**Background**

A supplier of factory automation equips plants that assemble electronics and instruments. Staff there still push trolleys of trays and boxes between store and benches. The plants want a small driverless vehicle that finds its way by laser, without tracks in the floor. It has a flat deck for the load, and a mast with a touchscreen and a stop button for whoever stands beside it. The plants compare offers on running time, safety and ease of repair. It is a middle-priced product.

**Goals**

- Carry 50 kg on the deck, with the load's centre within 50 mm of the deck's middle. The deck lies 450 to 600 mm above the floor.
- Travel at 0.8 m/s or more when laden, climb ramps of 3 degrees, and cross door sills of 8 mm forwards.
- Turn round on the spot within a circle of 850 mm.
- Run six hours between charges.
- Stop within 500 mm from full speed, laden, when someone steps in front.
- Have its stop button 600 to 1,000 mm above the floor.
- If it fails without power, one person can roll it away without tools.
- Let the battery be changed without taking the body off.

**Constraints**

- At most 450 mm wide, 750 mm long and 1,150 mm high over everything, and 90 kg without load.
- Dry indoor halls with smooth floors; IP20.
- ISO 3691-4 applies to the detection of persons.
- 200 vehicles a year.
- The maker has a general metalworking and machine shop with assembly and wiring bays. It buys castings, mouldings, extrusions, forgings, printed parts, circuit boards, coatings and drive components from outside.

# The design

**What ramp, aisle and shift ask for**

I aimed at 75 kg for the vehicle but reckon with 86, so 136 kg laden. On the 3 degree ramp the slope takes 70 N, an acceleration of 0.5 m/s² takes 68 N and rolling about 27 N. On two wheels of 150 mm that is 165 × 0.075 / 2 = 6.2 N m each. A 25.6 V, 60 Ah lithium iron phosphate pack holds 1,536 Wh. With 20% kept back, it lasts 9.5 hours at an average draw of 130 W. One of 40 Ah would last 6.3 hours, and less than six once it had lost a twentieth of its capacity.

The turning circle settles the wheels. One steered drive wheel in front and a fixed pair near the tail would be simple. But the vehicle would then turn about the rear axle. With that axle 198 mm behind the middle, the nose sweeps a radius of 508 mm, a circle of 1,016 mm. So two driven wheels stand at mid-length, 310 mm apart, and steer by their difference in speed; a twin-wheel castor stands near each corner. The body is 620 x 392 mm with bowed ends. The console's rear corners swing widest, at 113 mm out and 349 mm back, which gives a circle of 734 mm.

**Grip under a changing load**

Six wheels on a rigid frame leave the drive wheels hanging over a dip. Springs set for the laden vehicle would take half of the empty one's weight off its castors, and the mast would sway on them. I join each drive wheel to the front castor on its side by a rocker. Both rockers turn on one cross shaft 110 mm ahead of the axle, and the body rests on that shaft and on the rear castors.

With the castors trailing, the shaft takes 224/334 of a central load and the drive wheels 62/172 of that: 118 N of the payload's 490 N. I estimate 400 N on the pair when laden. Rubber stops end the swing at 2.8 degrees each way, enough for a 7 mm bump or dip under a drive wheel.

A shaft further back would give more grip, but the body would tip forward sooner. Here about 93 N m hold the tail down, so the 50 kg tips it only from 300 mm ahead of the middle.

Each side puts about 445 N on the shaft's end, 60 mm outside the hanger's cheek: 27 N m. That is 43 MPa at the milled slot, the weakest section of the 20 mm hardened shaft. A keep plate in this slot holds the shaft endwise and against turning. The rockers run in sintered bronze bushes, between circlips and end washers.

**Two drives between two wheels**

There are 270 mm between the tyres. A 200 W motor with brake and encoder is 112 mm long, so two in line leave 46 mm for both gearboxes. I therefore use right-angle planetary gearboxes and lay the motors lengthwise. Each gives 0.64 × 25 × 0.9 = 14.4 N m, against 6.2 needed. The peak of 28 N m is close to the gearbox's 30 and rests on an assumed efficiency, but a tyre that bears about 200 N slips before 15. That wheel load stays under the gearbox's 1,200 N radial rating. At 3,000 rpm the vehicle does 0.94 m/s. The spring brake holds 0.32 × 25 = 8 N m a wheel, where the ramp asks for 2.6.

The carriers are milled from 6061 in one shape for both sides, since gearbox pilot and bush seats need true bores. The hubs are turned from 42CrMo4 and broached for a key.

**A body cut in two by the scanner's view**

The scanner looks out through a slot from 252 to 301 mm high, round the front and most of both sides. The shell can't carry the deck across that gap. Four uprights of 25 x 25 x 2 tube do it inside, from a 6 mm base plate to two deck rails. The scanner sees 270 degrees. Seen from it, the front uprights' outer corners lie 40 degrees off straight back, inside the blind 45.

The drives lie below the slot, and the battery stands on the base plate between the uprights. Above the slot, a 3 mm galvanised plate carries computer, servo drive, safety relay and fuses. The battery, 215 mm tall, stands up through this plate, and a flat cover closes the gap round it. The deck comes out at 515 mm. Its 3 mm steel lid spans 177 mm between the rails' strips. If all 490 N stand on one small foot in the middle, and a strip as wide as the span carries them, the stress is about 82 MPa, where S235 yields at 235.

At 200 a year, moulded or pressed covers would need tools that few vehicles pay for. Skirt and shell are laser cut from 1.5 mm DC01, rolled and welded to rings. Rings that slide on when closed get 0.5 mm a side. Most of the chassis' plates meet by tabs in slots, and so locate themselves for welding. Most threads are tapped while the plates are flat.

**Mast and console**

A closed tube would hide the leads, but their plugs and branches would have to be threaded through it. I mill a 22 x 15 mm duct into a 50 x 22 mm aluminium bar and close it with a sheet cover, so the leads are laid in from the front. A push of 100 N on the console, 0.45 m above the foot, gives about 17 MPa just above it. The console tilts from 0 to 35 degrees, and four side screws clamp it.

**Leads that move, and stopping**

The motor leads are clipped to the rocker and again to a post on the base plate. A loop of about 30 mm radius between the clips takes the swing. The mast's leads end in one keyed plug under the deck, in reach from a side hatch.

A configurable safety relay holds the drive's torque-off inputs, the contactor and the brakes' supply. For the scanner it watches a ramp of 1.0 m/s², then closes the brakes. This needs 136 × 1.0 = 136 N from tyres that bear 400 N, so a friction of 0.34 on the level. Down the 3 degree ramp the slope's 70 N come on top, and it takes 0.52. A ramp of 1.5 m/s² would take about 0.7 there, which smooth floors may not give. To stop short enough on the gentler ramp, the drive is capped at 0.8 m/s. The stop lasts 0.8 s, and the relay's limit is 0.9.

For a dead vehicle, two M10 screws with star knobs stand within reach of a hand through the slot. About twelve turns press the castor arms down and lift the braked wheels.

**Building and repairing it**

The chassis is welded and coated first. Then come stops, rear castors and lift screws, the rockers on their shaft from below, skirt, wheels, slot floors, the prewired electrical plate, the white body, the mast, and last battery and lid. With the wheels off and the motor leads freed, four screws let both rockers down again.

**Check against the brief**

- Payload and deck height: met, 50 kg at 515 mm.
- Speed: met by calculation, capped at 0.8 m/s of the 0.94 that the motors give.
- Ramp: met in torque, but grip isn't shown. With the load 50 mm behind the middle it needs a friction of 165 / 374 = 0.44, to be tried on the plants' own ramps.
- Sills: to be tested. I expect the laden vehicle to need a run-up, at about 0.3 m/s for 10 mm. Halted against a sill of 8 mm, it would stick: the front castors bear about 570 N and need a push of 450 N, more than tyres that bear 400 N can give. That comes from the forward shaft and stays open: the shaft's place and the front castors' size must be reckoned again, or the buyer asked whether a run-up will do. A sill of 8 mm is also 1 mm more than the rockers' swing takes up, so the rubber stops must give.
- Turning circle: met, 734 mm.
- Running time: met by calculation. A new pack lasts 9.5 hours if the draw is 130 W, which must be measured. Worn by a fifth and with two more scanners, it still lasts 1,536 × 0.64 / 142 = 6.9 hours.
- Stopping: to be tested. The ramp takes 0.32 m, which leaves about 0.2 s for the response. The test must include the 3 degree slope with the load 50 mm behind the middle: the tyres then bear 26 N less, and need a friction of 0.55.
- Stop button: met, top at 798 mm.
- Rolling a dead vehicle away: provided for by hand; the effort is to be tested.
- Battery change: met, upward through the deck. The lid has eighteen screws, so it is slow, and the pack weighs 14.5 kg.
- Size: met, 396 mm over the skirt's screw heads, 660 mm long with the console at full tilt, 1,033 mm high.
- Mass: under the 90 kg as drawn, but only by estimate, so the first vehicle must be weighed. My budget was 75 kg and the pieces add up to about 85.5. Two more scanners make that about 87; whether the wider stance keeps within the last 3 kg is still to be reckoned.
- IP20: met in the lower body by the units themselves, as a hand can enter it through the slot; to be tested for the electronics' bay above it. Closing the slot wouldn't do, as the wheel arches leave 14 mm round the tyres. So battery and sounder are bought to IP20, the motors to IP54 and the scanner to IP65, plugs included.
- ISO 3691-4: missed. The scanning plane lies about 270 mm high, over the 200 mm test body that stands for a person lying down. Nothing looks backward, and there is no bumper. Reverse and turns on the spot are held to 0.3 m/s with a sounder, but that doesn't replace detection. Among staff, closed-off lanes won't do: two more safety scanners must look all round from opposite corners, about 175 mm high, midway between the tyres' tops and the test body's. How skirt and wider wheels make room for them within 450 mm and the turning circle is still to be drawn.
- Price: not costed.

The narrow, light body under a tall mast stays a weak spot. I estimate that about 74 N sideways on the console is all it holds when empty, and that 100 N forward makes it nod on to its stops. It could fall on whoever leans there: wheels and castors must stand wider, within the 450 mm allowed, and the console lower, with the stop button moved down under it but kept above 600 mm; how far needs sums and push tests.

The model you see next still lacks the wider stance, the lower console and the two added scanners. All of them hold up its release, for people's safety.

design.py (build123d, millimetres) builds the pieces and their assembly, and ends with product, the parts list, where each made piece names the folder of its shop programs. Its other words: bodies: what moves as one, the first standing still; joins: how the copies of a body hold; joints: a tree, each at 0 in the pose drawn; holds_by: the pair that keeps a setting, or hand, or load; stops: copies that meet at the end of a range; couples: gears, screws, belts and cables; rolls: how it runs on the floor; cables: drawn only; order: each copy with the way it comes from, and how far; show: about six seconds of the product at work; along: threaded on before the wire is fixed; carries: the load of its use; yearly: how many are made in a year; spec: the ratings, loads, sizes and flows of such a product; drives: what moves each axis; tools: tool points with their payload; unit: two parts of one bought reducer or screw. Part 1 of 4:

FILE: design.py
"""Compact laser-guided vehicle with a console mast. +y is the front, the wheels' axis lies over y = 0."""

import math

from build123d import *


# ---------------------------------------------------------------- sizes

# Stock and fasteners
SKIN, SHEET, STOUT, LUG_T, HEAVY, PLATE = 1.5, 2, 3, 4, 5, 6  # sheet thicknesses; a bend's inside radius is one thickness
TUBE, TUBE_WALL, TUBE_R = 25, 2, 3
SEAM = 0.2  # between two flanges at a box corner, and between pieces that slide over each other
RING_GAP = 0.5  # a side, where a ring that is already welded shut slides over its mate: 3 to spare in its girth
CLEAR = {3: 3.4, 4: 4.5, 5: 5.5, 6: 6.6}  # clearance holes, ISO 273
COVER_HOLE, FRAME_HOLE = 5, 7  # for M4 and M6, where a rolled or welded piece needs more room
SINK = 2.24  # countersink across, in screw diameters, ISO 10642
KEY_AF = {3: 2.5, 4: 3, 5: 4, 6: 5}
CLINCH_HOLE, CLINCH_BODY, STANDOFF_HOLE, STANDOFF_H = 5.4, 7.9, 4.2, 10
RIVET_HOLE, RIVET_L, RIVET_THREAD, RIVET_HEAD_T = {4: 6, 5: 7}, {4: 11, 5: 13}, {4: 4.5, 5: 5.5}, 1  # blind rivet nuts
LEAD_IN, WAVE_T = 0.4, 0.5
DOWEL, DOWEL_SLIP = 4, 4.1
TAB_W, TAB_HOLE = 30, 8.7  # a tab that locates a folded piece for welding; the hole in a tube that takes a square tab of plate
PANEL_HOLE, NIB_W, NIB_REACH = 22.3, 3.2, 24.1  # cut-out with key recess, IEC 60947-5-1
SOCKET_FLAT, SOCKET_PLAY = 1.5, 0.15  # a panel socket's thread has a flat, and its hole is a D

# Body in plan and its levels
HALF_W, HALF_L, END_R, CORNER_R = 196, 310, 330, 50
LAND = 3  # a straight between corner and bow
END_ANGLE = math.degrees(math.asin((HALF_W - CORNER_R) / math.hypot(END_R - CORNER_R, LAND)) - math.atan2(LAND, END_R - CORNER_R))
REAR_CENTRE = (0, END_R - HALF_L)
SKIRT_LOW, SKIRT_TOP, RIM_Z, SLOT_TOP, DECK_Z = 28, 228, 252, 301, 515
SHELL_LOW = SKIRT_TOP + 1
SLOT_END_Y, TAB_Y = -200, -145
AXLE_Z, ARCH_R = 75, 92
SKIRT_SCREWS = [*((s * (ARCH_R + 9), z) for s in (-1, 1) for z in (40, 82)), (0, AXLE_Z + ARCH_R + 9), (-154, 218)]  # y, z
RIM_SCREW_Y, RIM_SCREW_Z = -138, 240
VENT_D, VENT_PITCH, VENT_COLUMNS, VENT_ROWS, VENT_Z = 5, 20, 7, 5, 161
CHARGE_D, CHARGE_Y, CHARGE_Z = 32, 77, 335
LID_GAP = 0.5
LID_SCREWS = [*((sx * x, sy * y) for x, y in ((186, 74), (186, 219), (171, 250), (65, 293)) for sx in (-1, 1) for sy in (-1, 1)), (-66, -254), (66, -254)]
AERIAL_Y, AERIAL_H, AERIAL_HOLE = 291, 20, 6.5
AERIAL_PLUG_Z, AERIAL_PLUG_L = DECK_Z - 6, 14

# Hatch
HATCH_FRONT, HATCH_LOW, HATCH_TOP, HATCH_GAP, HATCH_CORNER = -2, 403, 500, 1, 4
OPENING_END, HATCH_END = 21.9, 23.4  # degrees round the rear bow
LIP_LAND, LIP_DEEP, FLAP_DEEP, FLAP_T = 6, 12, 16, 2  # a fingertip in the gap pushes the lip sideways
HINGE_X, HINGE_Y, HINGE_LUG_L, HINGE_LUG_W, RIB_END = -188, -27, 20, 13, 26
HINGE_PIN, HINGE_PIN_L, HINGE_BORE, HINGE_PLAY = 4, 10, 4.1, 0.8  # the pins are fast in the hatch, and turn in the shell's lugs
HINGE_RIDGE = 4.05  # over the ridges of the pin's grooved half, once its hole has closed them from 4.25
HATCH_SWING = 2 * math.degrees(math.atan2(HATCH_FRONT - HINGE_Y, HALF_W + HINGE_X))
CATCH_Y, CATCH_Z, MAGNET_D, MAGNET_H = -90, 412, 10, 4.5

# Chassis
TUB_INSET, TUB_SHORTER, TUB_LIP = SKIN + RING_GAP + RIVET_HEAD_T, 4, 3  # the skirt slides over the tub's rivet nuts, and its screws draw its flat sides on to them
BASE_Z = 125  # castors and drives hang under the base plate, and come off from below
BASE_TOP = BASE_Z + PLATE
WELL_X, WELL_HALF, LEDGE_Y = 131, 72, 84
WINDOWS = [(116, -174, 20), (96, 152, 275)]  # width, from y to y: over the motors, under the scanner
CASTOR_X, CASTOR_Y, CASTOR_H, CASTOR_D, CASTOR_TRAIL = 116, 198, 96, 75, 26
CASTOR_L, CASTOR_W, CASTOR_T, CASTOR_HOLES = 100, 80, 4, (80, 60)
CASTOR_BRIDGE_W = 104
UPRIGHT_X, UPRIGHT_Y = 105, 87.5
CLEAT_L, CLEAT_SCREW = 30, 20  # from the upright's face: the thread keeps clear of the weld
FLANGE_Z = DECK_Z - STOUT - LUG_T
RAIL_Z = FLANGE_Z - TUBE
UPRIGHT_TOP = RAIL_Z - PLATE
RAIL_L, CROSS_Y, FLANGE_W, ACCESS_D = 540, -230, 20, 14
PAD_W, PAD_D = 120, 55

# Drive modules
RATIO = 25
GEARBOX_X, GEARBOX_D, ELBOW_DEPTH, ADAPTER_Y = 124, 60, 91, 48
PILOT_D, GEARBOX_PCD, MOTOR_PILOT, MOTOR_PCD = 40, 52, 50, 70
MOTOR_X = GEARBOX_X - ELBOW_DEPTH
COLLAR_Z, COLLAR_SCREW_X, BEVEL_IN, BEVEL_OUT = 10.5, 12, 9, 15
STATOR_L, BRAKE_L, ENCODER_L, MOTOR_SHAFT = 62, 28, 22, 14
SHAFT_D, SHAFT_SHOULDER, SHAFT_L = 16, 5, 41
KEY_W, KEY_L, KEY_AT, KEY_SEAT, KEYWAY = 5, 25, 23, 3, 2.3  # DIN 6885

# Rockers. Each joins a drive wheel to the front castor on its side, and the body rests on their shaft and on the rear castors.
# The shaft lies far enough ahead that 93 N m keep the tail down: the rated load tips the body only beyond y = 300, or, 100 ahead of the middle, in a stop of 2 m/s2.
ROCKER_Y = 110
CARRIER_W, CARRIER_WALL, CARRIER_R, CARRIER_POCKET, CARRIER_BLEND, CARRIER_TAIL = 50, 8, 37, 62, 10, -70
CARRIER_X = GEARBOX_X + CARRIER_WALL - CARRIER_W / 2
NOSE_H, TAIL_H = CASTOR_H - AXLE_Z, 27
ARM_T, ARM_REAR, ARM_NECK, ARM_SCREWS = 8, 38, 146, [(CARRIER_X + s * 13, y) for y in (46, 84) for s in (1, -1)]
BUSH_BORE, BUSH_D, BUSH_L, BUSH_FLANGE, BUSH_FLANGE_D, BUSH_SINK_D, BUSH_SINK = 20, 26, 20, 3, 32, 35, 11
BUSH_INNER, BUSH_OUTER = CARRIER_X - CARRIER_W / 2, CARRIER_X + CARRIER_W / 2 - BUSH_SINK
BUMP_D, BUMP_H, BUMP_EDGE, BUMP_STUD, BUMP_X, BUMP_LEVERS = 25, 15, 2, 15, 118, (111, -152)  # ahead of and behind the shaft
BUMP_CORNER = (BUMP_LEVERS[0] + BUMP_D / 2 - BUMP_EDGE, BASE_Z - BUMP_H + BUMP_EDGE - AXLE_Z)  # the centre of the front stop's rounded rim, from the shaft
SWING = round(math.degrees(math.acos((NOSE_H + ARM_T + BUMP_EDGE) / math.hypot(*BUMP_CORNER)) - math.atan2(*BUMP_CORNER)), 1)  # each way: 7 of bump or dip under a drive wheel

# Rockers' shaft. A rocker runs between a circlip and the washer on the shaft's end, so that turned and milled faces alone set its end play.
# The folded hanger stands clear of the circlips; a keep plate on one cheek lies in a slot of the shaft, and holds it endwise and against turning.
SHIM_D, SHIM_T, END_PLAY, PIVOT_PLAY, PIVOT_THREAD, PIVOT_WASHER_D = 28, 1, 0.5, 0.04, 16, 30
SHIM_X, PIVOT_HALF = BUSH_INNER - BUSH_FLANGE - SHIM_T, BUSH_OUTER + BUSH_FLANGE + END_PLAY
CIRCLIP_T, CIRCLIP_GROOVE, CIRCLIP_SLOT, CIRCLIP_BACK, CIRCLIP_LUG, CIRCLIP_GAP, CIRCLIP_HOLE = 1.2, 19, 1.3, 2.6, 4, 3.6, 2  # DIN 471
HANGER_X, HANGER_W, HANGER_BELOW = SHIM_X - 4, 64, 24
HANGER_SCREWS = [(sx * 48, ROCKER_Y + sy * 22) for sx in (1, -1) for sy in (1, -1)]
HANGER_DOWELS = [(s * 36, ROCKER_Y) for s in (1, -1)]
KEEP_L, KEEP_W, KEEP_FLAT, KEEP_SCREWS = 50, 20, 7, [(s * 16, 18) for s in (1, -1)]  # the slot's floor and the screws, from the shaft's axis
KEEP_X = HANGER_X - 1.5 * HEAVY

# Lift screws. A hand in the scanning slot turns one down on each castor arm: that lifts the braked wheels 7, and a dead vehicle rolls on its castors.
# Run up until its head jams under the base plate, each stays clear of its rocker.
LIFT_X, LIFT_Y, LIFT_D, LIFT_L, LIFT_AF, LIFT_HEAD, LIFT_NUT = 140, 200, 10, 100, 16, 6.4, 5
LIFT_TRAVEL = BASE_Z - LIFT_HEAD - CASTOR_H - ARM_T + (LIFT_Y - LIFT_AF / 2 - ROCKER_Y) * math.tan(math.radians(SWING))
KNOB_D, KNOB_H, KNOB_HUB, KNOB_INSERT, KNOB_BORE = 50, 34, 18, 13, 18  # DIN 6336
KNOB_Z = BASE_Z + LIFT_L - KNOB_BORE + 2

# Wheels
WHEEL_X, WHEEL_W, CORE_D, WEB_T = 155, 40, 116, 12
HUB_D, HUB_PLAY, HUB_FLANGE_D, HUB_FLANGE_T, HUB_PCD = 28, 0.04, 66, 8, 50
HUB_BACK = WHEEL_X - GEARBOX_X - SHAFT_SHOULDER
CAP_D, CAP_T, CAP_EDGE, CAP_PILOT = 42, 5, 1.5, 1.5

# Slot
WELL_Y, FLOOR_REAR = 97, -235
FLOOR_SCREWS = [(136, 60), (128, 28), (128, -28), (136, -60)]
BRIDGE_TOP, BRIDGE_W = RIM_Z - SHEET, 28
BRIDGE_Z = BRIDGE_TOP - PLATE
TUB_X = HALF_W - TUB_INSET - SHEET
FLOOR_BRACKET_W, FLOOR_BRACKET_L, FLOOR_BRACKET_H, FLOOR_BRACKET_SCREW = 24, 28, 18, 18
FLOOR_END_SCREW = (TUB_X - FLOOR_BRACKET_SCREW, RIM_SCREW_Y)
FRAME_X, FRAME_Y = UPRIGHT_X + TUBE / 2, UPRIGHT_Y + TUBE / 2
LINER_X, LINER_H, LINER_NOSE, LINER_Z = FRAME_X + RIVET_HEAD_T + SKIN, 40, 55, 273.5

# Battery and scanner
BATTERY_W, BATTERY_L, BATTERY_H, BATTERY_Y, BATTERY_EAR = 140, 270, 215, -40, 18
BATTERY_SCREWS = [(x, s * (BATTERY_L + BATTERY_EAR) / 2) for x in (-50, 50) for s in (-1, 1)]
BATTERY_LEADS_Y, BATTERY_PLUG, BATTERY_HOLE = -130, (36, 30, 24), 6.5  # the socket is sunk in the pack, and the plug stands 24 above it, to be gripped
BATTERY_KEY_X, BATTERY_KEY_W = 20, 20  # both end guides stand off centre, in notches of the ears: turned round, the pack doesn't seat
GUIDE_L, GUIDE_H, GUIDE_STRAIGHT, GUIDE_FLARE, GUIDE_TAB, GUIDE_PLAY, GUIDE_Y = 24, 40, 8, 10, 12, 0.5, 95
SCANNER_Y, SCANNER_Z, SCANNER_W, SCANNER_HOLES, SCANNER_PLUG = 240, 202, 80, 60, 14
SEAT_W, SEAT_T, SEAT_R, SEAT_HOLES_X, SEAT_HOLES_Y, STAND_W = 130, 10, 6, 53, 28, 140
STAND_H = SCANNER_Z - SEAT_T - BASE_TOP

# Electrics
SHELF_TOP = SLOT_TOP + STOUT
OPENING_PLAY = 6  # round battery and scanner, which lift out through the electrical plate
COVER_LAP, COVER_PLAY, COVER_END, COVER_EARS = 1.5, 1.5, 6, [(66, -207), (-60, 127)]  # the cover round the battery, which keeps the fan's air in the bay
COMPUTER_Y, DRIVE_X, DRIVE_Y = 235, 128, -191
COMPUTER_SCREWS = [(sx * 98, COMPUTER_Y + sy * 35) for sx in (-1, 1) for sy in (-1, 1)]
DRIVE_SCREWS = [(DRIVE_X + sx * 25, DRIVE_Y + sy * 61) for sx in (-1, 1) for sy in (-1, 1)]
DIN_H, DIN_END, DIN_DEPTH, END_CLAMP_W = 7.5, 16, 96, 5
DIN_SHOULDER, DIN_ENTRY = 15, 25  # below a unit's top
ENTRY_DEEP, WIRING_ROOM = 4, 23  # from its end face: in to the clamp, and out to the middle of a 6 mm lead that has turned up
DIN_UNITS = {  # width, height, terminals in each end face
    "main fuse": (27, 70, 2), "charge fuse": (18, 70, 1), "logic fuse": (18, 70, 1), "plus": (28, 48, 3), "minus": (28, 48, 3),
    "resistor": (12, 60, 1), "contactor": (45, 85, 3), "relay": (45, 105, 4), "converter": (32, 100, 4), "radio": (30, 95, 3)}
DIN_X, DIN_L, SHORT_DIN_L = 135, 114, 92
DIN_RAILS = {  # they lie across the vehicle: the middle and length of each, and its units from left to right
    (-DIN_X, 0, DIN_L): ["main fuse", "charge fuse", "plus", "minus"], (DIN_X, 0, DIN_L): ["resistor", "contactor", "relay"],
    (-146, 169, SHORT_DIN_L): ["logic fuse", "converter", "radio"]}
DIN_SCREWS = [(x + s * (length / 2 - DIN_END), y) for x, y, length in DIN_RAILS for s in (-1, 1)]
BOARD_X, BOARD_Y, BOARD_L, BOARD_W, BOARD_T, BOARD_R, BOARD_HOLE = 148, 174, 120, 70, 1.6, 2, 3.2
BOARD_SCREWS = [(0, 0), *((sx * (BOARD_W / 2 - 5), sy * (BOARD_L / 2 - 5)) for sx in (-1, 1) for sy in (-1, 1))]
BOARD_PLUGS = {  # the middle of each socket on the board
    "supply": (28, 40), "safety": (28, 22), "bus": (28, 4), "buttons": (28, -16),
    "left brake": (-28, 33), "right brake": (-28, 11), "fan": (-28, -11), "sounder": (-28, -33)}
RISER_Y, SCANNER_RISER_Y, GROMMET_D = -235, 150, 40
GROMMETS = [(MOTOR_X, RISER_Y), (-MOTOR_X, RISER_Y), (0, SCANNER_RISER_Y)]
CLIP_Z, CLIP_D, CLIP_W, CLIP_T, CLIP_RUBBER, CLIP_SCREW = 464, 25, 12, 0.8, 1.5, 17
CLIP_AXIS, CLIP_GRIP = CLIP_D / 2 + CLIP_RUBBER + CLIP_T, 2 * CLIP_T + 0.2
LANE = 83  # the leads keep beside the battery's way out
TIE_HOLE, TIE_W, TIE_T, TIE_HEAD, TIE_LEAD = 6.3, 4.8, 1.3, 9, 6  # push-mount ties hold the battery's and the drive's feeds off the uprights
TIE_Z = {"minus block": SHELF_TOP + DIN_H + DIN_UNITS["minus"][1] - DIN_ENTRY, "minus": 378, "plus": 414, "from switch": 437, "to switch": 457}
BRACKET_FOOT, BRACKET_SCREW = 28, 18
PANEL_X, PANEL_Y, PANEL_W, PANEL_H, SWITCH_Z = -147, -155, 110, 175, 447
SWITCH_AT, RELEASE_AT = -20, 32
CHARGE_X, CHARGE_BRACKET_W, CHARGE_THREAD = 180, 44, 24
SOUNDER_Y, SOUNDER_Z, SOUNDER_BRACKET_W, SOUNDER_HOLES, SOUNDER_T = -283, 173, 100, 53, 2
FAN_X, FAN_Y, FAN_W, FAN_DEEP, FAN_HOLES, FILTER_T, GUARD_WIRE = -100, -238, 60, 25, 50, 3, 1.6
FAN_SCREWS = [(FAN_X + sx * FAN_HOLES / 2, FAN_Y + sy * FAN_HOLES / 2) for sx in (-1, 1) for sy in (-1, 1)]
GRILLE_D, GRILLE_PITCH, GRILLE_SLOT = 56, 10, 7  # too narrow for a finger
AIR_OUTLETS = [(36, 157, 36, 4), (112, 254, 30, 4)]  # behind and beside the computer, on both sides: first x, y, length, count
PLUG_Y, PLUG_Z, PLUG_L, PLUG_BRACKET_W, PLUG_REACH, PLUG_THREAD = -258, 385, 68, 44, 19, 20

# Motor leads. One clip holds them on the rocker and one over the base plate's grommet, and the loop between takes the swing.
LEAD_CLIP_D, LEAD_CLIP_SCREW, BASE_GROMMET_D = 13, 14, 30
LEAD_CLIP_AXIS = LEAD_CLIP_D / 2 + CLIP_RUBBER + CLIP_T
LEAD_X, LEAD_Y, LEAD_Z = 26, -167, 77  # the rocker's clip, on the rear face of its arm
LEAD_SLACK = 10  # a straight under that clip, which rolls into the loop as the drive wheel drops
LEAD_ARM_X, LEAD_ARM_W, LEAD_NECK_X, LEAD_NECK_W, LEAD_ARM_THREAD = 92, 18, 54, 16, 11
LEAD_ARM_SCREWS = [(LEAD_ARM_X, y) for y in (-42, -62)]
POST_Y, POST_Z, POST_W = RISER_Y - LEAD_CLIP_AXIS, 150, 20
POST_SCREW_X = MOTOR_X + LEAD_CLIP_SCREW

# Mast
MAST_Y, MAST_W, MAST_D, MAST_L = -264, 50, 22, 437
MAST_REAR, MAST_FRONT = MAST_Y - MAST_D / 2, MAST_Y + MAST_D / 2
GROOVE_W, GROOVE_D = 22, 15
COVER_SCREWS = [(s * 19, z) for z in (7, 220, 423) for s in (-1, 1)]  # x, height on the mast
SPLICE_SCREWS = [(s * 5.5, z) for z in (9, 25) for s in (-1, 1)]
OUTLET_W, OUTLET_L, OUTLET_Z, OUTLET_WALL = 20, 56, 386, 1
STOP_SLOT_W, STOP_SLOT_L, STOP_SLOT_Z = 12, 34, 186
FOOT_W, FOOT_D, FOOT_H, FOOT_BORE, FOOT_SINK = 100, 47, 34, 9.5, 7
NOTCH_W, NOTCH_D = MAST_W + 0.8, MAST_D + SHEET
MAST_THREAD, SPLICE_THREAD = 10, 12
FOOT_FRONT = MAST_FRONT + SHEET
FOOT_SCREWS = [(s * 39, FOOT_FRONT - y) for s in (-1, 1) for y in (11, 38)]
FOOT_MARGIN = 4  # of the plate under the foot
DUCT_W, DUCT_Y, DUCT_WALL, DUCT_COLLAR, PRINT_PLAY = 30, -268, 1.5, 2, 0.3  # wide enough for the mast's plug

# Stop box, measured from its top at the mast's rear face
BOX_Z, BOX_D, BOX_H, GUSSET_D, GUSSET_H, BOX_TAB = 768, 48, 48, 28, 81, 17
STOP_Y, STOP_TRAVEL = -21, 4
BOX_SCREW_X, BOX_TAB_Z, BOX_STRIP_W = 15, -91, 10
BOX_STRIP_Y = SKIN - BOX_D + BOX_STRIP_W / 2
BOX_BACK_H, BOX_BACK_X = 40, 5.5
BOX_BACK_Z = -SKIN - BOX_BACK_H / 2  # its upper edge carries the top against a slap on the button

# Console, measured from the middle of its underside
TILT, TILT_LEAST, TILT_MOST = 30, 0, 35
PIVOT_Z, CLAMP_R, PIVOT_UP, PIVOT_BELOW, PIVOT_HOLE = 946, 26, 1, 16, 5.2
CONSOLE_W, CONSOLE_D, CONSOLE_H = 226, 111, 52
CHEEK_W, CHEEK_H, CHEEK_GAP = 48, 50, MAST_W + 0.5
SCREEN_X, BEZEL_W, BEZEL_D, BEZEL_H, CUT_W, CUT_D, SCREEN_DEEP, GLASS_W, GLASS_D = -18, 156, 95, 6, 147, 86, 30, 112, 64
YOKE_X, YOKE_W, YOKE_DRAW = 48, 14, 0.4  # the web springs by the draw before it seats on the panel, and so holds the bezel down
BUTTON_X, BUTTON_PITCH, BUTTON_HOLE, BUTTON_TRAVEL = 86, 32, 19.2, 2.5
CONSOLE_LUG = 14
CONSOLE_SCREWS = [(sx * (CONSOLE_W / 2 - SKIN - CONSOLE_LUG / 2), sy * (CONSOLE_D / 2 - SKIN - CONSOLE_LUG / 2)) for sx in (-1, 1) for sy in (-1, 1)]
INLET_Y, INLET_L, INLET_W = -38, 60, 22
PORT_AT, PORT_L, PORT_W = (-81, -5), 28, 7
USB_MOUTH, USB_NOSE, USB_BODY, USB_EARS, USB_EAR_T = (12.5, 5.1, 9), (14.5, 6.5), (22, 12, 13), 40, 3  # USB type A
USB_STUDS = [(PORT_AT[0] + s * USB_EARS / 2, PORT_AT[1]) for s in (1, -1)]  # flush, under the paint
USB_PLUG_AT, USB_PLUG_H = (-45, 25), 10  # on the touch panel's back

UP = (Align.CENTER, Align.CENTER, Align.MIN)
DOWN = (Align.CENTER, Align.CENTER, Align.MAX)
SIDES = (1, -1)  # right, left
CORNERS = [(1, 1), (1, -1), (-1, 1), (-1, -1)]


# ---------------------------------------------------------------- shared outlines

def plan(inset=0, shorter=0):
    """The body seen from above: straight sides, round corners, bowed ends."""
    a = math.radians(END_ANGLE)
    out, along = Vector(math.sin(a), math.cos(a)), Vector(math.cos(a), -math.sin(a))
    radius, nose = CORNER_R - inset, Vector(0, HALF_L - shorter - inset)
    bow = nose + (out - Vector(0, 1)) * (END_R - inset)
    land = bow + along * LAND
    side = land + (Vector(1, 0) - out) * radius
    with BuildSketch() as sketch:
        with BuildLine():
            for sy in SIDES:
                ThreePointArc((-bow.X, sy * bow.Y), (0, sy * nose.Y), (bow.X, sy * bow.Y))
            for sx, sy in CORNERS:
                Line((sx * bow.X, sy * bow.Y), (sx * land.X, sy * land.Y))
                RadiusArc((sx * land.X, sy * land.Y), (sx * side.X, sy * side.Y), sx * sy * radius)
            for sx in SIDES:
                Line((sx * side.X, side.Y), (sx * side.X, -side.Y))
        make_face()
    return sketch.sketch


def wall(inset, thickness, shorter=0):
    with BuildSketch() as sketch:
        add(plan(inset, shorter))
        add(plan(inset + thickness, shorter), mode=Mode.SUBTRACT)
    return sketch.sketch


def on_rear_bow(angle, radius):
    """A point that many degrees to the left of the rear bow's middle."""
    return (-radius * math.sin(math.radians(angle)), REAR_CENTRE[1] - radius * math.cos(math.radians(angle)))


def hatch_zone(front, end):
    """What the hatch takes of the plan: from y = front, round the rear left corner, to an angle on the bow."""
    inner, outer = on_rear_bow(end, END_R - 20), on_rear_bow(end, END_R + 20)
    with BuildSketch() as sketch:
        Polygon((inner[0], front), (-HALF_W - 20, front), (-HALF_W - 20, outer[1]), outer, inner, align=None)
    return sketch.sketch


def arch(radius):
    with BuildSketch() as sketch:
        with Locations((0, AXLE_Z - SKIRT_LOW)):
            Circle(radius)
            Rectangle(2 * radius, 2 * radius, align=(Align.CENTER, Align.MAX))
    return sketch.sketch


def folded(points, t):
    """Section of a folded strip: one face runs through the points, and the sheet lies to their left."""
    near = [Vector(p) for p in points]
    ways = [(b - a).normalized() for a, b in zip(near, near[1:])]
    lefts = [Vector(-w.Y, w.X) for w in ways]
    mitres = [lefts[0], *((a + b) / (1 + a.dot(b)) for a, b in zip(lefts, lefts[1:])), lefts[-1]]
    far = [p + m * t for p, m in zip(near, mitres)]
    with BuildSketch() as sketch:
        Polygon(*near, *far[::-1], align=None)
        for p, q, a, b in zip(near[1:], far[1:], ways, ways[1:]):
            outside, inside = (p, q) if a.cross(b).Z > 0 else (q, p)
            fillet(sketch.vertices().sort_by_distance(inside)[0], t)
            fillet(sketch.vertices().sort_by_distance(outside)[0], 2 * t)
    return sketch.sketch


def turned(*profile):
    """Half section (r, z) of a round piece."""
    with BuildSketch(Plane.XZ) as sketch:
        Polygon(*profile, align=None)
    return sketch.sketch


def keyed_hole():
    """Its key recess lies toward +y."""
    with BuildSketch() as sketch:
        Circle(PANEL_HOLE / 2)
        Rectangle(NIB_W, NIB_REACH - PANEL_HOLE / 2, align=(Align.CENTER, Align.MIN))
    return sketch.sketch


def nib():
    """What lies in a key recess."""
    with BuildSketch() as sketch:
        with Locations((0, PANEL_HOLE / 2 - 1)):
            Rectangle(NIB_W - SEAM, NIB_REACH - PANEL_HOLE + 1 - SEAM, align=(Align.CENTER, Align.MIN))
    return sketch.sketch


def flatted(d):
    """A circle with a flat toward +y."""
    with BuildSketch() as sketch:
        Circle(d / 2)
        with Locations((0, d / 2 - SOCKET_FLAT)):
            Rectangle(d, d, align=(Align.CENTER, Align.MIN), mode=Mode.SUBTRACT)
    return sketch.sketch


def grille():
    with BuildSketch() as sketch:
        for k in range(-2, 3):
            with Locations((k * GRILLE_PITCH, 0)):
                SlotOverall(2 * math.sqrt((GRILLE_D / 2)**2 - (k * GRILLE_PITCH)**2), GRILLE_SLOT, rotation=90)
    return sketch.sketch


def bolt_circle(pcd):
    return [(sx * pcd / 8**0.5, sy * pcd / 8**0.5) for sx, sy in CORNERS]


def bracket_screws(width):
    return [(BRACKET_SCREW, s * (width / 2 - 9)) for s in SIDES]


def facing(point, way):
    return Location(Plane(point, z_dir=way))


def spot(place, *point):
    return tuple((place * Location(point)).position)


# ---------------------------------------------------------------- chassis

def make_base_plate():
    """All that is welded to it stands in a slot or window, and the tub wall rests on its four ears."""
    with BuildPart() as plate:
        with BuildSketch():
            add(plan(TUB_INSET + SHEET + RING_GAP, TUB_SHORTER))
            Rectangle(2 * (HALF_W - TUB_INSET), 2 * (LEDGE_Y - SEAM))
            with Locations(*[(s * (WELL_X + 50), 0) for s in SIDES]):
                RectangleRounded(100, 2 * WELL_HALF, 10, mode=Mode.SUBTRACT)
            for width, rear, front in WINDOWS:
                with Locations((0, (rear + front) / 2)):
                    RectangleRounded(width, front - rear, 12, mode=Mode.SUBTRACT)
            with Locations(*UPRIGHTS):
                RectangleRounded(TUBE + 2 * SEAM, TUBE + 2 * SEAM, TUBE_R, mode=Mode.SUBTRACT)
            with Locations(*[(sx * CASTOR_X, sy * (CASTOR_BRIDGE_W - HEAVY) / 2 - CASTOR_Y) for sx, sy in CORNERS]):
                Rectangle(TAB_W + 2 * SEAM, HEAVY + 2 * SEAM, mode=Mode.SUBTRACT)
            with Locations(*[(s * (STAND_W - LUG_T) / 2, SCANNER_Y) for s in SIDES]):
                Rectangle(LUG_T + 2 * SEAM, TAB_W + 2 * SEAM, mode=Mode.SUBTRACT)
            with Locations(*[guide * Pos(GUIDE_L / 2, 0) for guide in GUIDES], (0, POST_Y - PLATE / 2)):
                Rectangle(GUIDE_TAB + 2 * SEAM, PLATE + 2 * SEAM, mode=Mode.SUBTRACT)
            for d, points in (*base_threads().items(), (DOWEL_SLIP, HANGER_DOWELS), (BASE_GROMMET_D, GROMMETS[:2])):
                with Locations(*points):
                    Circle(d / 2, mode=Mode.SUBTRACT)
        extrude(amount=PLATE)
    return plate.part


def base_threads():
    return {LIFT_D: LIFTS, 6: [*HANGER_SCREWS, *BUMP_STOPS], 5: [(x, y + BATTERY_Y) for x, y in BATTERY_SCREWS],
            4: [spot(SOUNDER_BRACKET, x, y)[:2] for x, y in bracket_screws(SOUNDER_BRACKET_W)]}


def make_tub_wall():
    with BuildPart() as tub:
        extrude(wall(TUB_INSET, SHEET, TUB_SHORTER), RIM_Z - SKIRT_LOW)
        extrude(Plane.YZ * arch(ARCH_R - TUB_LIP), 2 * HALF_W, both=True, mode=Mode.SUBTRACT)
        with BuildSketch(Plane.YZ):
            with Locations(*[(y, z - SKIRT_LOW) for y, z in SKIRT_SCREWS]):
                Circle(RIVET_HOLE[4] / 2)
            with Locations((RIM_SCREW_Y, RIM_SCREW_Z - SKIRT_LOW)):
                Circle(COVER_HOLE / 2)
            Rectangle(2 * LEDGE_Y, 2 * (BASE_TOP - SKIRT_LOW))  # ledges that rest on the base plate's ears
        extrude(amount=2 * HALF_W, both=True, mode=Mode.SUBTRACT)
        with BuildSketch(Plane.XY.offset(VENT_Z - SKIRT_LOW)):  # window behind the vents
            with Locations((0, TUB_SHORTER)):
                Polygon(REAR_CENTRE, on_rear_bow(12, 2 * END_R), on_rear_bow(-12, 2 * END_R), align=None)
        extrude(amount=VENT_ROWS * VENT_PITCH / 2 - 4, both=True, mode=Mode.SUBTRACT)
    return tub.part


def castor_holes():
    return [(sx * CASTOR_HOLES[0] / 2, sy * CASTOR_HOLES[1] / 2) for sx, sy in CORNERS]


def make_castor_bridge():
    """A channel under the base plate that carries one rear castor."""
    half, high = CASTOR_BRIDGE_W / 2, BASE_Z - CASTOR_H
    with BuildPart() as bridge:
        extrude(Plane.YZ * folded([(-half, high), (-half, 0), (half, 0), (half, high)], HEAVY), CASTOR_L / 2, both=True)
        with Locations(*[(0, s * (half - HEAVY / 2), high) for s in SIDES]):
            Box(TAB_W, HEAVY, PLATE - 1, align=UP)
        with Locations(*castor_holes()):
            Hole(6 / 2)
    return bridge.part


def tube_section():
    with BuildSketch() as sketch:
        RectangleRounded(TUBE, TUBE, TUBE_R)
        RectangleRounded(TUBE - 2 * TUBE_WALL, TUBE - 2 * TUBE_WALL, TUBE_R - TUBE_WALL, mode=Mode.SUBTRACT)
    return sketch.sketch


def upright_holes():
    """Face (1 is the outer one), height and size. The four uprights are alike; the holes of clips and ties that one doesn't need stay empty."""
    outer = ((BRIDGE_Z + PLATE / 2, TAB_HOLE), (LINER_Z, RIVET_HOLE[4]), (SLOT_TOP - PLATE / 2, TAB_HOLE), (CLIP_Z, RIVET_HOLE[5]))
    return [*((1, z - BASE_Z, d) for z, d in outer), *((-1, z - BASE_Z, TIE_HOLE) for z in TIE_Z.values())]


def make_upright():
    with BuildPart() as upright:
        extrude(tube_section(), UPRIGHT_TOP - BASE_Z)
        for s, z, d in upright_holes():
            with Locations(facing((s * TUBE / 2, 0, z), (s, 0, 0))):
                Hole(d / 2, TUBE / 2)
    return upright.part


def make_upright_cap():
    with BuildPart() as cap:
        with BuildSketch():
            RectangleRounded(TUBE, TUBE, TUBE_R)
            Circle(6 / 2, mode=Mode.SUBTRACT)
        extrude(amount=PLATE)
    return cap.part


def make_cleat():
    """It carries the electrical plate; its origin is the upright's face, which its tab goes into."""
    with BuildPart() as cleat:
        with BuildSketch() as outline:
            Rectangle(CLEAT_L, TUBE - 2 * TUBE_R, align=(Align.MIN, Align.CENTER))
            fillet(outline.vertices().group_by(Axis.X)[-1], 5)
            Rectangle(2 * LUG_T, PLATE)
            with Locations((CLEAT_SCREW, 0)):
                Circle(6 / 2, mode=Mode.SUBTRACT)
        extrude(amount=PLATE)
    return cleat.part


def make_bridge_plate():
    """It ties two uprights, which its tabs go into, and carries the slot's floor."""
    with BuildPart() as bridge:
        with BuildSketch() as outline:
            with Locations((FRAME_X, 0)):
                Rectangle(BRIDGE_W, 2 * WELL_Y, align=(Align.MIN, Align.CENTER))
            fillet(outline.vertices().group_by(Axis.X)[-1], 3)
            with Locations(*[(FRAME_X, s * UPRIGHT_Y) for s in SIDES]):
                Rectangle(2 * LUG_T, PLATE)
            with Locations(*FLOOR_SCREWS):
                Circle(5 / 2, mode=Mode.SUBTRACT)
        extrude(amount=PLATE)
    return bridge.part


def make_floor_bracket():
    """The screw in the tub's rim holds it; its origin is the corner between rim and floor."""
    with BuildPart() as bracket:
        extrude(Plane.XZ * folded([(0, -FLOOR_BRACKET_H), (0, 0), (-FLOOR_BRACKET_L, 0)], STOUT), FLOOR_BRACKET_W / 2, both=True)
        with Locations((-FLOOR_BRACKET_SCREW, 0)):
            Hole(5 / 2)
        with Locations(facing((0, 0, RIM_SCREW_Z - BRIDGE_TOP), (1, 0, 0))):
            Hole(4 / 2)
    return bracket.part


def make_scanner_stand():
    half = STAND_W / 2
    with BuildPart() as stand:
        extrude(Plane.XZ * folded([(half, 0), (half, STAND_H), (-half, STAND_H), (-half, 0)], LUG_T), SCANNER_W / 2, both=True)
        with GridLocations(STAND_W - LUG_T, 0, 2, 1):
            Box(LUG_T, TAB_W, PLATE - 1, align=DOWN)
        with Locations((0, 0, STAND_H)):
            with GridLocations(2 * SEAT_HOLES_X, 2 * SEAT_HOLES_Y, 2, 2):
                Hole(4 / 2)
            with GridLocations(2 * SEAT_HOLES_X, 0, 2, 1):
                Hole(DOWEL_SLIP / 2)
    return stand.part


def make_scanner_seat():
    with BuildPart() as seat:
        with BuildSketch():
            RectangleRounded(SEAT_W, SCANNER_W, SEAT_R)
        extrude(amount=SEAT_T)
        with GridLocations(2 * SEAT_HOLES_X, 2 * SEAT_HOLES_Y, 2, 2):
            Hole(CLEAR[4] / 2)
        with Locations(Plane.YX):
            with GridLocations(0, 2 * SEAT_HOLES_X, 1, 2):
                CounterSinkHole(DOWEL / 2, DOWEL / 2 + LEAD_IN, counter_sink_angle=90)
            with GridLocations(SCANNER_HOLES, SCANNER_HOLES, 2, 2):
                CounterSinkHole(CLEAR[5] / 2, SINK * 5 / 2, counter_sink_angle=90)
    return seat.part


def make_battery_guide():
    """It stands edge on to the pack, which slides down its slope on to the screws' holes."""
    with BuildPart() as guide:
        with BuildSketch() as outline:
            Polygon((0, 0), (GUIDE_L, 0), (GUIDE_L, GUIDE_H), (GUIDE_FLARE, GUIDE_H), (0, GUIDE_STRAIGHT), align=None)
            fillet(outline.vertices().group_by(Axis.Y)[-1], 3)
            with Locations((GUIDE_L / 2, 0)):
                Rectangle(GUIDE_TAB, 2 * (PLATE - 1))
        extrude(amount=PLATE)
    return guide.part


def make_lead_post():
    """A T that stands between the base plate's grommets, and carries the fixed clips of the motors' leads."""
    high = POST_Z - BASE_TOP
    with BuildPart() as post:
        with BuildSketch() as outline:
            Rectangle(POST_W, high, align=(Align.CENTER, Align.MIN))
            with Locations((0, high)):
                Rectangle(2 * POST_SCREW_X + POST_W, POST_W)
            fillet([v for v in outline.vertices() if v.Y > 0], 3)
            Rectangle(GUIDE_TAB, 2 * (PLATE - 1))
            with Locations(*[(s * POST_SCREW_X, high) for s in SIDES]):
                Circle(5 / 2, mode=Mode.SUBTRACT)
        extrude(amount=PLATE)
    return post.part


def make_slot_floor():
    with BuildPart() as floor:
        with BuildSketch():
            with Locations((LINER_X + 0.5, FLOOR_REAR)):
                Rectangle(HALF_W, WELL_Y - FLOOR_REAR, align=(Align.MIN, Align.MIN))
            add(plan(TUB_INSET + SHEET + 0.5, TUB_SHORTER), mode=Mode.INTERSECT)
            with Locations(*FLOOR_SCREWS, FLOOR_END_SCREW):
                Circle(CLEAR[5] / 2, mode=Mode.SUBTRACT)
        extrude(amount=SHEET)
    return floor.part


def make_slot_liner():
    shoulder = FRAME_Y + 2
    nose = shoulder + LINER_X - LINER_NOSE
    with BuildPart() as liner:
        extrude(folded([(LINER_X, SLOT_END_Y), (LINER_X, shoulder), (LINER_NOSE, nose), (1, nose)], SKIN), LINER_H / 2, both=True)
        with Locations(*[facing((LINER_X, s * UPRIGHT_Y, 0), (1, 0, 0)) for s in SIDES]):
            Hole(COVER_HOLE / 2)
    return liner.part


# ---------------------------------------------------------------- drive module

def make_carrier():
    """The rocker's beam. Its origin is the middle of the gearbox's seat, and +x points to the wheel; turned over, it serves the other side."""
    with BuildPart() as carrier:
        with BuildSketch(Plane.YZ.offset(CARRIER_WALL)) as outline:
            Circle(CARRIER_R)
            Rectangle(ROCKER_Y, 2 * NOSE_H, align=(Align.MIN, Align.CENTER))
            with Locations((ROCKER_Y, 0)):
                Circle(NOSE_H)  # the castor swivels past it
            Rectangle(-CARRIER_TAIL, 2 * TAIL_H, align=(Align.MAX, Align.CENTER))
            fillet([v for v in outline.vertices() if abs(v.X) < CARRIER_R], CARRIER_BLEND)
        extrude(amount=-CARRIER_W)
        with Locations(facing((BUSH_INNER - GEARBOX_X, 0, 0), (-1, 0, 0))):
            Hole(CARRIER_POCKET / 2, CARRIER_W - CARRIER_WALL)
        with Locations(facing((0, 0, 0), (-1, 0, 0))):
            CounterSinkHole(PILOT_D / 2, PILOT_D / 2 + LEAD_IN, counter_sink_angle=90)  # H7
            with Locations(*bolt_circle(GEARBOX_PCD)):
                Hole(CLEAR[5] / 2)
        with Locations(facing((CARRIER_WALL, ROCKER_Y, 0), (1, 0, 0))):
            Hole(BUSH_SINK_D / 2, BUSH_SINK)
        with Locations(*[facing((x - GEARBOX_X, ROCKER_Y, 0), (way, 0, 0)) for x, way in ((BUSH_INNER, -1), (BUSH_OUTER, 1))]):
            CounterSinkHole(BUSH_D / 2, BUSH_D / 2 + LEAD_IN, counter_sink_angle=90)  # H7
        with Locations(*[(x - GEARBOX_X, y, NOSE_H) for x, y in ARM_SCREWS]):
            Hole(CLEAR[6] / 2)
        with Locations(*[facing((x - GEARBOX_X, y, s * TAIL_H), (0, 0, s)) for x, y in LEAD_ARM_SCREWS for s in SIDES]):
            Hole(5 / 2, LEAD_ARM_THREAD)
    return carrier.part


def arm_threads():
    return [*ARM_SCREWS, *((CASTOR_X + x, CASTOR_Y + y) for x, y in castor_holes())]


def make_castor_arm():
    """It lies on the carrier's nose and on the front castor; turned over, it serves the other side."""
    inner, outer, rear, front = CARRIER_X - CARRIER_W / 2, CARRIER_X + CARRIER_W / 2, CASTOR_Y - CASTOR_W / 2, CASTOR_Y + CASTOR_W / 2
    left, right = CASTOR_X - CASTOR_L / 2, CASTOR_X + CASTOR_L / 2
    with BuildPart() as arm:
        with BuildSketch() as outline:
            Polygon((inner, ARM_REAR), (outer, ARM_REAR), (outer, ARCH_R), (right, rear), (right, front), (left, front), (left, rear), (inner, ARM_NECK), align=None)
            fillet(outline.vertices(), 6)
            with Locations(*arm_threads()):
                Circle(6 / 2, mode=Mode.SUBTRACT)
        extrude(amount=ARM_T)
    return arm.part


def make_right_lead_arm():
    """It lies on the carrier's tail, at z = 0, and reaches round the motor to the leads' clip."""
    half, clip = LEAD_ARM_W / 2, LEAD_Z - AXLE_Z - TAIL_H
    left, right, front = LEAD_ARM_X - half, LEAD_ARM_X + half, LEAD_ARM_SCREWS[0][1] + half
    inner, outer = LEAD_NECK_X - LEAD_NECK_W / 2, LEAD_NECK_X + LEAD_NECK_W / 2
    knee, bend, leg = LEAD_Y + 30, LEAD_Y + STOUT, 3 * STOUT
    with BuildPart() as arm:
        with BuildSketch() as blade:
            Polygon((left, front), (left, CARRIER_TAIL), (inner, knee + half), (inner, bend + leg), (outer, bend + leg), (outer, knee), (right, CARRIER_TAIL - half), (right, front), align=None)
            fillet([v for v in blade.vertices() if v.Y > bend + leg + 1], 5)
            with Locations(*LEAD_ARM_SCREWS):
                Circle(CLEAR[5] / 2, mode=Mode.SUBTRACT)
        extrude(amount=STOUT)
        extrude(Plane.YZ.offset(LEAD_NECK_X) * folded([(bend, -leg), (bend, 0), (bend + leg, 0)], STOUT), LEAD_NECK_W / 2, both=True)
        with BuildSketch(Plane.XZ.offset(-bend)) as paddle:
            Polygon((outer, -leg), (inner, -leg), (inner, clip + half), (LEAD_X - half, clip + half), (LEAD_X - half, clip - half), (inner + 2, clip - half), (outer, clip + half), align=None)
            fillet([v for v in paddle.vertices() if v.Y < -leg - 1], 3)
            with Locations((LEAD_X + LEAD_CLIP_SCREW, clip)):
                Circle(5 / 2, mode=Mode.SUBTRACT)
        extrude(amount=STOUT)
    return arm.part


def make_left_lead_arm():
    with BuildPart() as arm:
        add(make_right_lead_arm())
        mirror(about=Plane.YZ, mode=Mode.REPLACE)
    return arm.part


def make_hanger():
    """A fork under the base plate that holds the rockers' shaft; its origin is the middle of its back."""
    drop = BASE_Z - AXLE_Z
    with BuildPart() as hanger:
        extrude(Plane.XZ * folded([(HANGER_X, -drop - HANGER_BELOW), (HANGER_X, 0), (-HANGER_X, 0), (-HANGER_X, -drop - HANGER_BELOW)], HEAVY), HANGER_W / 2, both=True)
        fillet(hanger.edges().filter_by(Axis.X).group_by(Axis.Z)[0], HANGER_BELOW)
        with Locations(facing((HANGER_X, 0, -drop), (1, 0, 0))):
            Hole(BUSH_BORE / 2)  # H7, reamed in line
        with Locations(*[facing((HANGER_X, y, z - drop), (1, 0, 0)) for y, z in KEEP_SCREWS]):
            Hole(CLEAR[5] / 2, HEAVY)
        for d, points in ((CLEAR[6], HANGER_SCREWS), (DOWEL, HANGER_DOWELS)):
            with Locations(*[(x, y - ROCKER_Y) for x, y in points]):
                Hole(d / 2)
    return hanger.part


def make_pivot_shaft():
    with BuildPart() as shaft:
        Cylinder((BUSH_BORE - PIVOT_PLAY) / 2, 2 * PIVOT_HALF)
        chamfer(shaft.edges().filter_by(GeomType.CIRCLE), 0.5)
        with Locations(facing((0, 0, -PIVOT_HALF), (0, 0, -1)), (0, 0, PIVOT_HALF)):
            Hole(6 / 2, PIVOT_THREAD)
        with Locations((0, 0, SHIM_X - CIRCLIP_SLOT), (0, 0, -SHIM_X)):
            add(make_ring(CIRCLIP_GROOVE, BUSH_BORE + 2, CIRCLIP_SLOT), mode=Mode.SUBTRACT)  # grooves DIN 471
        with Locations((KEEP_FLAT, 0, KEEP_X)):
            Box(BUSH_BORE, BUSH_BORE, HEAVY + SEAM, align=(Align.MIN, Align.CENTER, Align.CENTER), mode=Mode.SUBTRACT)
    return shaft.part


def make_keep_plate():
    """Its origin lies on the shaft's axis."""
    with BuildPart() as plate:
        with BuildSketch():
            with Locations((0, KEEP_FLAT + SEAM)):
                RectangleRounded(KEEP_L, KEEP_W, 3, align=(Align.CENTER, Align.MIN))
            with Locations(*KEEP_SCREWS):
                Circle(5 / 2, mode=Mode.SUBTRACT)
        extrude(amount=HEAVY)
    return plate.part


def make_pivot_washer():
    with BuildPart() as washer:
        Cylinder(PIVOT_WASHER_D / 2, STOUT, align=UP)
        Hole(CLEAR[6] / 2)
    return washer.part


def make_hub():
    """Its origin is the flange's face, which the wheel's web lies on."""
    r, bore, flange = (HUB_D - HUB_PLAY) / 2, SHAFT_D / 2, HUB_FLANGE_D / 2
    with BuildPart() as hub:
        revolve(turned((bore + 0.5, -HUB_BACK), (r - 0.5, -HUB_BACK), (r, 0.5 - HUB_BACK), (r, -HUB_FLANGE_T), (flange - 0.5, -HUB_FLANGE_T), (flange, 0.5 - HUB_FLANGE_T),
                       (flange, -0.5), (flange - 0.5, 0), (r, 0), (r, WEB_T - 0.5), (r - 0.5, WEB_T), (bore + 0.5, WEB_T), (bore, WEB_T - 0.5), (bore, 0.5 - HUB_BACK)), Axis.Z)
        Box(bore + KEYWAY, KEY_W, 3 * HUB_BACK, align=(Align.MIN, Align.CENTER, Align.CENTER), mode=Mode.SUBTRACT)  # keyway DIN 6885
        with Locations(*bolt_circle(HUB_PCD)):
            Hole(CLEAR[5] / 2)
    return hub.part


def make_hub_cap():
    with BuildPart() as cap:
        Cylinder(CAP_D / 2, CAP_T, align=UP)
        chamfer(cap.edges().group_by(Axis.Z)[-1], CAP_EDGE)
        Cylinder(SHAFT_D / 2 - 0.05, CAP_PILOT, align=DOWN)
        chamfer(cap.edges().group_by(Axis.Z)[0], 0.4)
        with Locations((0, 0, CAP_T)):
            CounterSinkHole(CLEAR[6] / 2, SINK * 6 / 2, counter_sink_angle=90)
    return cap.part


def make_wheel_core():
    half, rim = WHEEL_W / 2, CORE_D / 2
    with BuildPart() as core:
        revolve(turned((HUB_D / 2 + 1, 0), (rim - 8, 0), (rim - 5, -half), (rim, -half), (rim, half), (rim - 5, half), (rim - 9, WEB_T), (HUB_D / 2, WEB_T), (HUB_D / 2, 1)), Axis.Z)
        with Locations(*[facing((x, y, 0), (0, 0, -1)) for x, y in bolt_circle(HUB_PCD)]):
            Hole(5 / 2, WEB_T - 2)
    return core.part


def make_tyre():
    with BuildPart() as tyre:
        Cylinder(AXLE_Z, WHEEL_W)
        fillet(tyre.edges().filter_by(GeomType.CIRCLE), 5)
        Hole(CORE_D / 2)
    return tyre.part

def make_gearbox_housing():
    """The output's axis is z, its seat lies at z = 0, and the motor comes from -y."""
    elbow = GEARBOX_D / 2 - ELBOW_DEPTH
    motor_face = facing((0, -ADAPTER_Y, -ELBOW_DEPTH), (0, -1, 0))
    with BuildPart() as housing:
        Cylinder(GEARBOX_D / 2 - 0.5, -elbow, align=DOWN)
        Cylinder(PILOT_D / 2 - 0.01, 3, align=UP)
        with BuildSketch(motor_face):
            RectangleRounded(GEARBOX_D, GEARBOX_D, 3)
        extrude(amount=-ADAPTER_Y - GEARBOX_D / 2)
        revolve(turned((0, -ELBOW_DEPTH - 14), (24, -ELBOW_DEPTH - 14), (24, -25), (18.5, -25), (18.5, -3), (15, -3), (15, 3), (0, 3)), Axis.Z, mode=Mode.SUBTRACT)
        with Locations(*bolt_circle(GEARBOX_PCD)):
            Hole(5 / 2, 12)
        with Locations(motor_face):
            CounterBoreHole(16, MOTOR_PILOT / 2, 3.5, ADAPTER_Y)
            Hole(19, 17)
            with Locations(*bolt_circle(MOTOR_PCD)):
                Hole(5 / 2, 12)
        with Locations(*[facing((s * GEARBOX_D / 2, COLLAR_Z - ADAPTER_Y, -s * COLLAR_SCREW_X - ELBOW_DEPTH), (s, 0, 0)) for s in SIDES]):
            Hole(4, GEARBOX_D / 2)  # for the key of the collar's screw
    return housing.part


def make_gearbox_output():
    """Shaft, planet carrier and bevel wheel; the teeth aren't drawn."""
    r, apex = SHAFT_D / 2 - 0.01, 0.3 - ELBOW_DEPTH
    with BuildPart() as output:
        revolve(turned((0, apex + BEVEL_IN), (BEVEL_IN, apex + BEVEL_IN), (BEVEL_OUT, apex + BEVEL_OUT), (BEVEL_OUT, apex + 18), (6, apex + 18), (6, -58),
                       (22.5, -58), (22.5, -25.2), (12, -25.2), (12, -23.1), (9.98, -23.1),
                       (9.98, SHAFT_SHOULDER), (r, SHAFT_SHOULDER), (r, SHAFT_L - 0.5), (r - 0.5, SHAFT_L), (0, SHAFT_L)), Axis.Z)
        with BuildSketch(Plane.YZ.offset(SHAFT_D / 2 - KEY_SEAT)):
            with Locations((0, KEY_AT)):
                SlotOverall(KEY_L, KEY_W, rotation=90)
        extrude(amount=KEY_W, mode=Mode.SUBTRACT)
        with Locations((0, 0, SHAFT_L)):
            Hole(6 / 2, 16)
    return output.part


def make_gearbox_input():
    """Slit collar and bevel pinion, along z from the motor's face."""
    bore, apex = MOTOR_SHAFT / 2, ADAPTER_Y - 0.3
    with BuildPart() as hub:
        revolve(turned((bore + 0.5, 5), (17, 5), (17, 16), (9.98, 16), (9.98, 31), (BEVEL_OUT, 31), (BEVEL_OUT, apex - BEVEL_OUT), (BEVEL_IN, apex - BEVEL_IN),
                       (0, apex - BEVEL_IN), (0, 30.5), (bore, 30.5), (bore, 5.5)), Axis.Z)
        Box(20, 1, 22, align=(Align.MIN, Align.CENTER, Align.MIN), mode=Mode.SUBTRACT)
        with Locations(facing((COLLAR_SCREW_X, -17, COLLAR_Z), (0, -1, 0))):
            CounterBoreHole(CLEAR[4] / 2, 3.75, 13, 17)
            Hole(4 / 2)
    return hub.part


def make_gearbox_seal():
    with BuildPart() as seal:
        revolve(turned((15, 0), (15, 5), (10.8, 5), (9.35, 1.5), (10.6, 0.3), (11.6, 0.3), (11.8, 3.6), (13.8, 3.6), (13.8, 0)), Axis.Z)
    return seal.part


def make_ring(bore, outside, width):
    with BuildPart() as ring:
        Cylinder(outside / 2, width, align=UP)
        Hole(bore / 2)
    return ring.part


def make_motor_housing():
    """The shaft points along +z from the flange at z = 0; the plugs lie at -y."""
    with BuildPart() as housing:
        with BuildSketch():
            RectangleRounded(GEARBOX_D, GEARBOX_D, 3)
        extrude(amount=-STATOR_L)
        with Locations(*[(sx * GEARBOX_D / 2, sy * GEARBOX_D / 2, -8) for sx, sy in CORNERS]):
            Box(21, 21, STATOR_L, align=DOWN, mode=Mode.SUBTRACT)  # flutes for the screws
        Cylinder(MOTOR_PILOT / 2 - 0.01, 3, align=UP)
        revolve(turned((0, -STATOR_L), (16, -STATOR_L), (16, -52), (25, -52), (25, -10), (16, -10), (16, 0), (8, 0), (8, 3), (0, 3)), Axis.Z, mode=Mode.SUBTRACT)
        with Locations(*bolt_circle(MOTOR_PCD)):
            Hole(CLEAR[5] / 2)
        with Locations((0, -GEARBOX_D / 2, -STATOR_L + 14)):
            Box(36, 12, 22, align=(Align.CENTER, Align.MAX, Align.CENTER))  # plugs for power and brake
    return housing.part


def make_motor_rotor():
    """Shaft, magnets, brake disc and code disc."""
    disc, code = -STATOR_L - 4, -STATOR_L - BRAKE_L - 8
    with BuildPart() as rotor:
        revolve(turned((0, code - 1), (16, code - 1), (16, code), (5, code), (5, disc - 4), (22, disc - 4), (22, disc), (7.48, disc), (7.48, -52.9), (9, -52.9), (9, -48), (14, -48),
                       (14, -14), (9, -14), (9, -9.1), (7.48, -9.1), (7.48, 2), (MOTOR_SHAFT / 2, 2), (MOTOR_SHAFT / 2, 30), (0, 30)), Axis.Z)
    return rotor.part


def make_motor_brake():
    with BuildPart() as brake:
        Cylinder(29, BRAKE_L, align=DOWN)
        CounterBoreHole(6, 23, 8.2)
    return brake.part


def make_motor_encoder():
    with BuildPart() as encoder:
        Cylinder(26, ENCODER_L, align=DOWN)
        fillet(encoder.edges().group_by(Axis.Z)[0], 3)
        with Locations((0, -24, -10)):
            Box(12, 12, 14, align=(Align.CENTER, Align.MAX, Align.CENTER))
        Hole(20, 14)
    return encoder.part


def make_key():
    with BuildPart() as key:
        with BuildSketch():
            SlotOverall(KEY_L, KEY_W)
        extrude(amount=KEY_W)
    return key.part


def make_bush():
    """As sold, its outside is r7: that is its press in the carrier's H7 seat."""
    with BuildPart() as bush:
        Cylinder(BUSH_D / 2, BUSH_L - BUSH_FLANGE, align=DOWN)
        Cylinder(BUSH_FLANGE_D / 2, BUSH_FLANGE, align=UP)
        Hole(BUSH_BORE / 2)
        chamfer(bush.edges().filter_by(GeomType.CIRCLE).group_by(Axis.Z)[0], 0.4)
    return bush.part


def make_bump_stop():
    with BuildPart() as stop:
        Cylinder(BUMP_D / 2, BUMP_H, align=DOWN)
        fillet(stop.edges().group_by(Axis.Z)[0], BUMP_EDGE)
        Cylinder(6 / 2, BUMP_STUD, align=UP)
    return stop.part


def make_castor_plate():
    with BuildPart() as plate:
        with BuildSketch():
            RectangleRounded(CASTOR_L, CASTOR_W, 8)
            with Locations(*castor_holes()):
                Circle(CLEAR[6] / 2, mode=Mode.SUBTRACT)
        extrude(amount=-CASTOR_T)
        revolve(turned((0, -28), (5.5, -28), (5.5, -25), (4, -25), (4, -14), (24, -14), (24, -CASTOR_T), (0, -CASTOR_T)), Axis.Z)  # ball race and king pin
    return plate.part


def make_castor_fork():
    axle = (-CASTOR_TRAIL, CASTOR_D / 2 - CASTOR_H)
    with BuildPart() as fork:
        with Locations((0, 0, -14.1)):
            Cylinder(24, 4, align=DOWN)
        with BuildSketch(Plane.YZ):
            Polygon((-20, -18), (axle[0] - 11, axle[1]), (axle[0] + 11, axle[1] - 6), (16, -30), (16, -18), align=None)
            with Locations(axle):
                Circle(13)
        extrude(amount=8, both=True)
        with Locations(facing((0, *axle), (1, 0, 0))):
            Cylinder(5, 52.2)
            with Locations((0, 0, 27), (0, 0, -27)):
                Cylinder(8, 1.8)
        revolve(turned((0, -28.1), (5.6, -28.1), (5.6, -24.9), (4.05, -24.9), (4.05, -14), (0, -14)), Axis.Z, mode=Mode.SUBTRACT)
    return fork.part


def make_castor_wheel():
    with BuildPart() as wheel:
        Cylinder(CASTOR_D / 2, 19.8, align=UP)
        fillet(wheel.edges().filter_by(GeomType.CIRCLE), 3)
        with Locations((0, 0, 19.8)):
            CounterBoreHole(5.05, 26, 2)
    return wheel.part


# ---------------------------------------------------------------- outer body

def vents():
    step = math.degrees(VENT_PITCH / END_R)
    angles = [(i - (VENT_COLUMNS - 1) / 2) * step for i in range(VENT_COLUMNS)]
    levels = [VENT_Z - SKIRT_LOW + (j - (VENT_ROWS - 1) / 2) * VENT_PITCH for j in range(VENT_ROWS)]
    return [Location((*on_rear_bow(a, END_R), z)) * Rot(0, 0, -a) * Rot(90, 0, 0) for a in angles for z in levels]


def make_skirt():
    with BuildPart() as skirt:
        extrude(wall(0, SKIN), SKIRT_TOP - SKIRT_LOW)
        extrude(Plane.YZ * arch(ARCH_R), 2 * HALF_W, both=True, mode=Mode.SUBTRACT)
        with BuildSketch(Plane.YZ):
            with Locations(*[(y, z - SKIRT_LOW) for y, z in SKIRT_SCREWS]):
                Circle(COVER_HOLE / 2)
        extrude(amount=2 * HALF_W, both=True, mode=Mode.SUBTRACT)
        with Locations(*vents()):
            Cylinder(VENT_D / 2, 4 * SKIN, mode=Mode.SUBTRACT)
    return skirt.part


def make_shell():
    with BuildPart() as shell:
        extrude(wall(0, SKIN), DECK_Z - SHELL_LOW)
        with BuildSketch(Plane.YZ.shift_origin((0, 0, -SHELL_LOW))):  # the scanner's slot, and the tabs under its ends
            Polygon((TAB_Y, 0), (2 * HALF_L, 0), (2 * HALF_L, SLOT_TOP), (SLOT_END_Y, SLOT_TOP), (SLOT_END_Y, RIM_Z), (TAB_Y, RIM_Z), align=None)
        extrude(amount=2 * HALF_W, both=True, mode=Mode.SUBTRACT)
        extrude(Pos(0, 0, HATCH_LOW - SHELL_LOW) * hatch_zone(HATCH_FRONT, OPENING_END), HATCH_TOP - HATCH_LOW, mode=Mode.SUBTRACT)
        with Locations(facing((HALF_W, CHARGE_Y, CHARGE_Z - SHELL_LOW), (1, 0, 0))):
            Hole(CHARGE_D / 2, 2 * SKIN)
    return shell.part


def make_deck_flange():
    with BuildPart() as flange:
        with BuildSketch() as windows:
            add(plan(SKIN + FLANGE_W))
            with GridLocations(2 * UPRIGHT_X, 0, 2, 1):
                Rectangle(TUBE + 8, 3 * HALF_L, mode=Mode.SUBTRACT)
            with Locations((0, CROSS_Y + TUBE / 2 + 4)):
                Rectangle(2 * UPRIGHT_X, HALF_L, align=(Align.CENTER, Align.MAX), mode=Mode.SUBTRACT)
            with Locations((0, RAIL_L / 2 - FLANGE_W)):  # ties the rails' front ends
                Rectangle(2 * UPRIGHT_X, HALF_L, align=(Align.CENTER, Align.MIN), mode=Mode.SUBTRACT)
            with GridLocations(2 * HALF_W, 2 * UPRIGHT_Y, 2, 2):  # webs from the rails to the rim
                Rectangle(2 * (HALF_W - UPRIGHT_X), 2 * FLANGE_W, mode=Mode.SUBTRACT)
            fillet([v for v in windows.vertices() if abs(v.X) < UPRIGHT_X + TUBE or abs(v.Y) < 2 * UPRIGHT_Y], 12)
        openings = windows.sketch
        with BuildSketch():
            add(plan(SKIN + RING_GAP))
            with GridLocations(0, 2 * UPRIGHT_Y, 1, 2):
                Rectangle(2 * (HALF_W - SKIN), FLANGE_W)  # four lands, which the shell's flat sides spring over, centre it for the first tacks
        extrude(amount=LUG_T)
        extrude(openings, LUG_T, mode=Mode.SUBTRACT)
        with BuildSketch():
            with Locations((0, AERIAL_Y)):
                Circle(9)  # room for the aerial's nut
            with Locations(*LID_SCREWS):
                Circle(3 / 2)
            with GridLocations(2 * UPRIGHT_X, 2 * UPRIGHT_Y, 2, 2):
                Circle(ACCESS_D / 2)
            add(mast_holes(CLEAR[5], DUCT_COLLAR))
        extrude(amount=LUG_T, mode=Mode.SUBTRACT)
    return flange.part
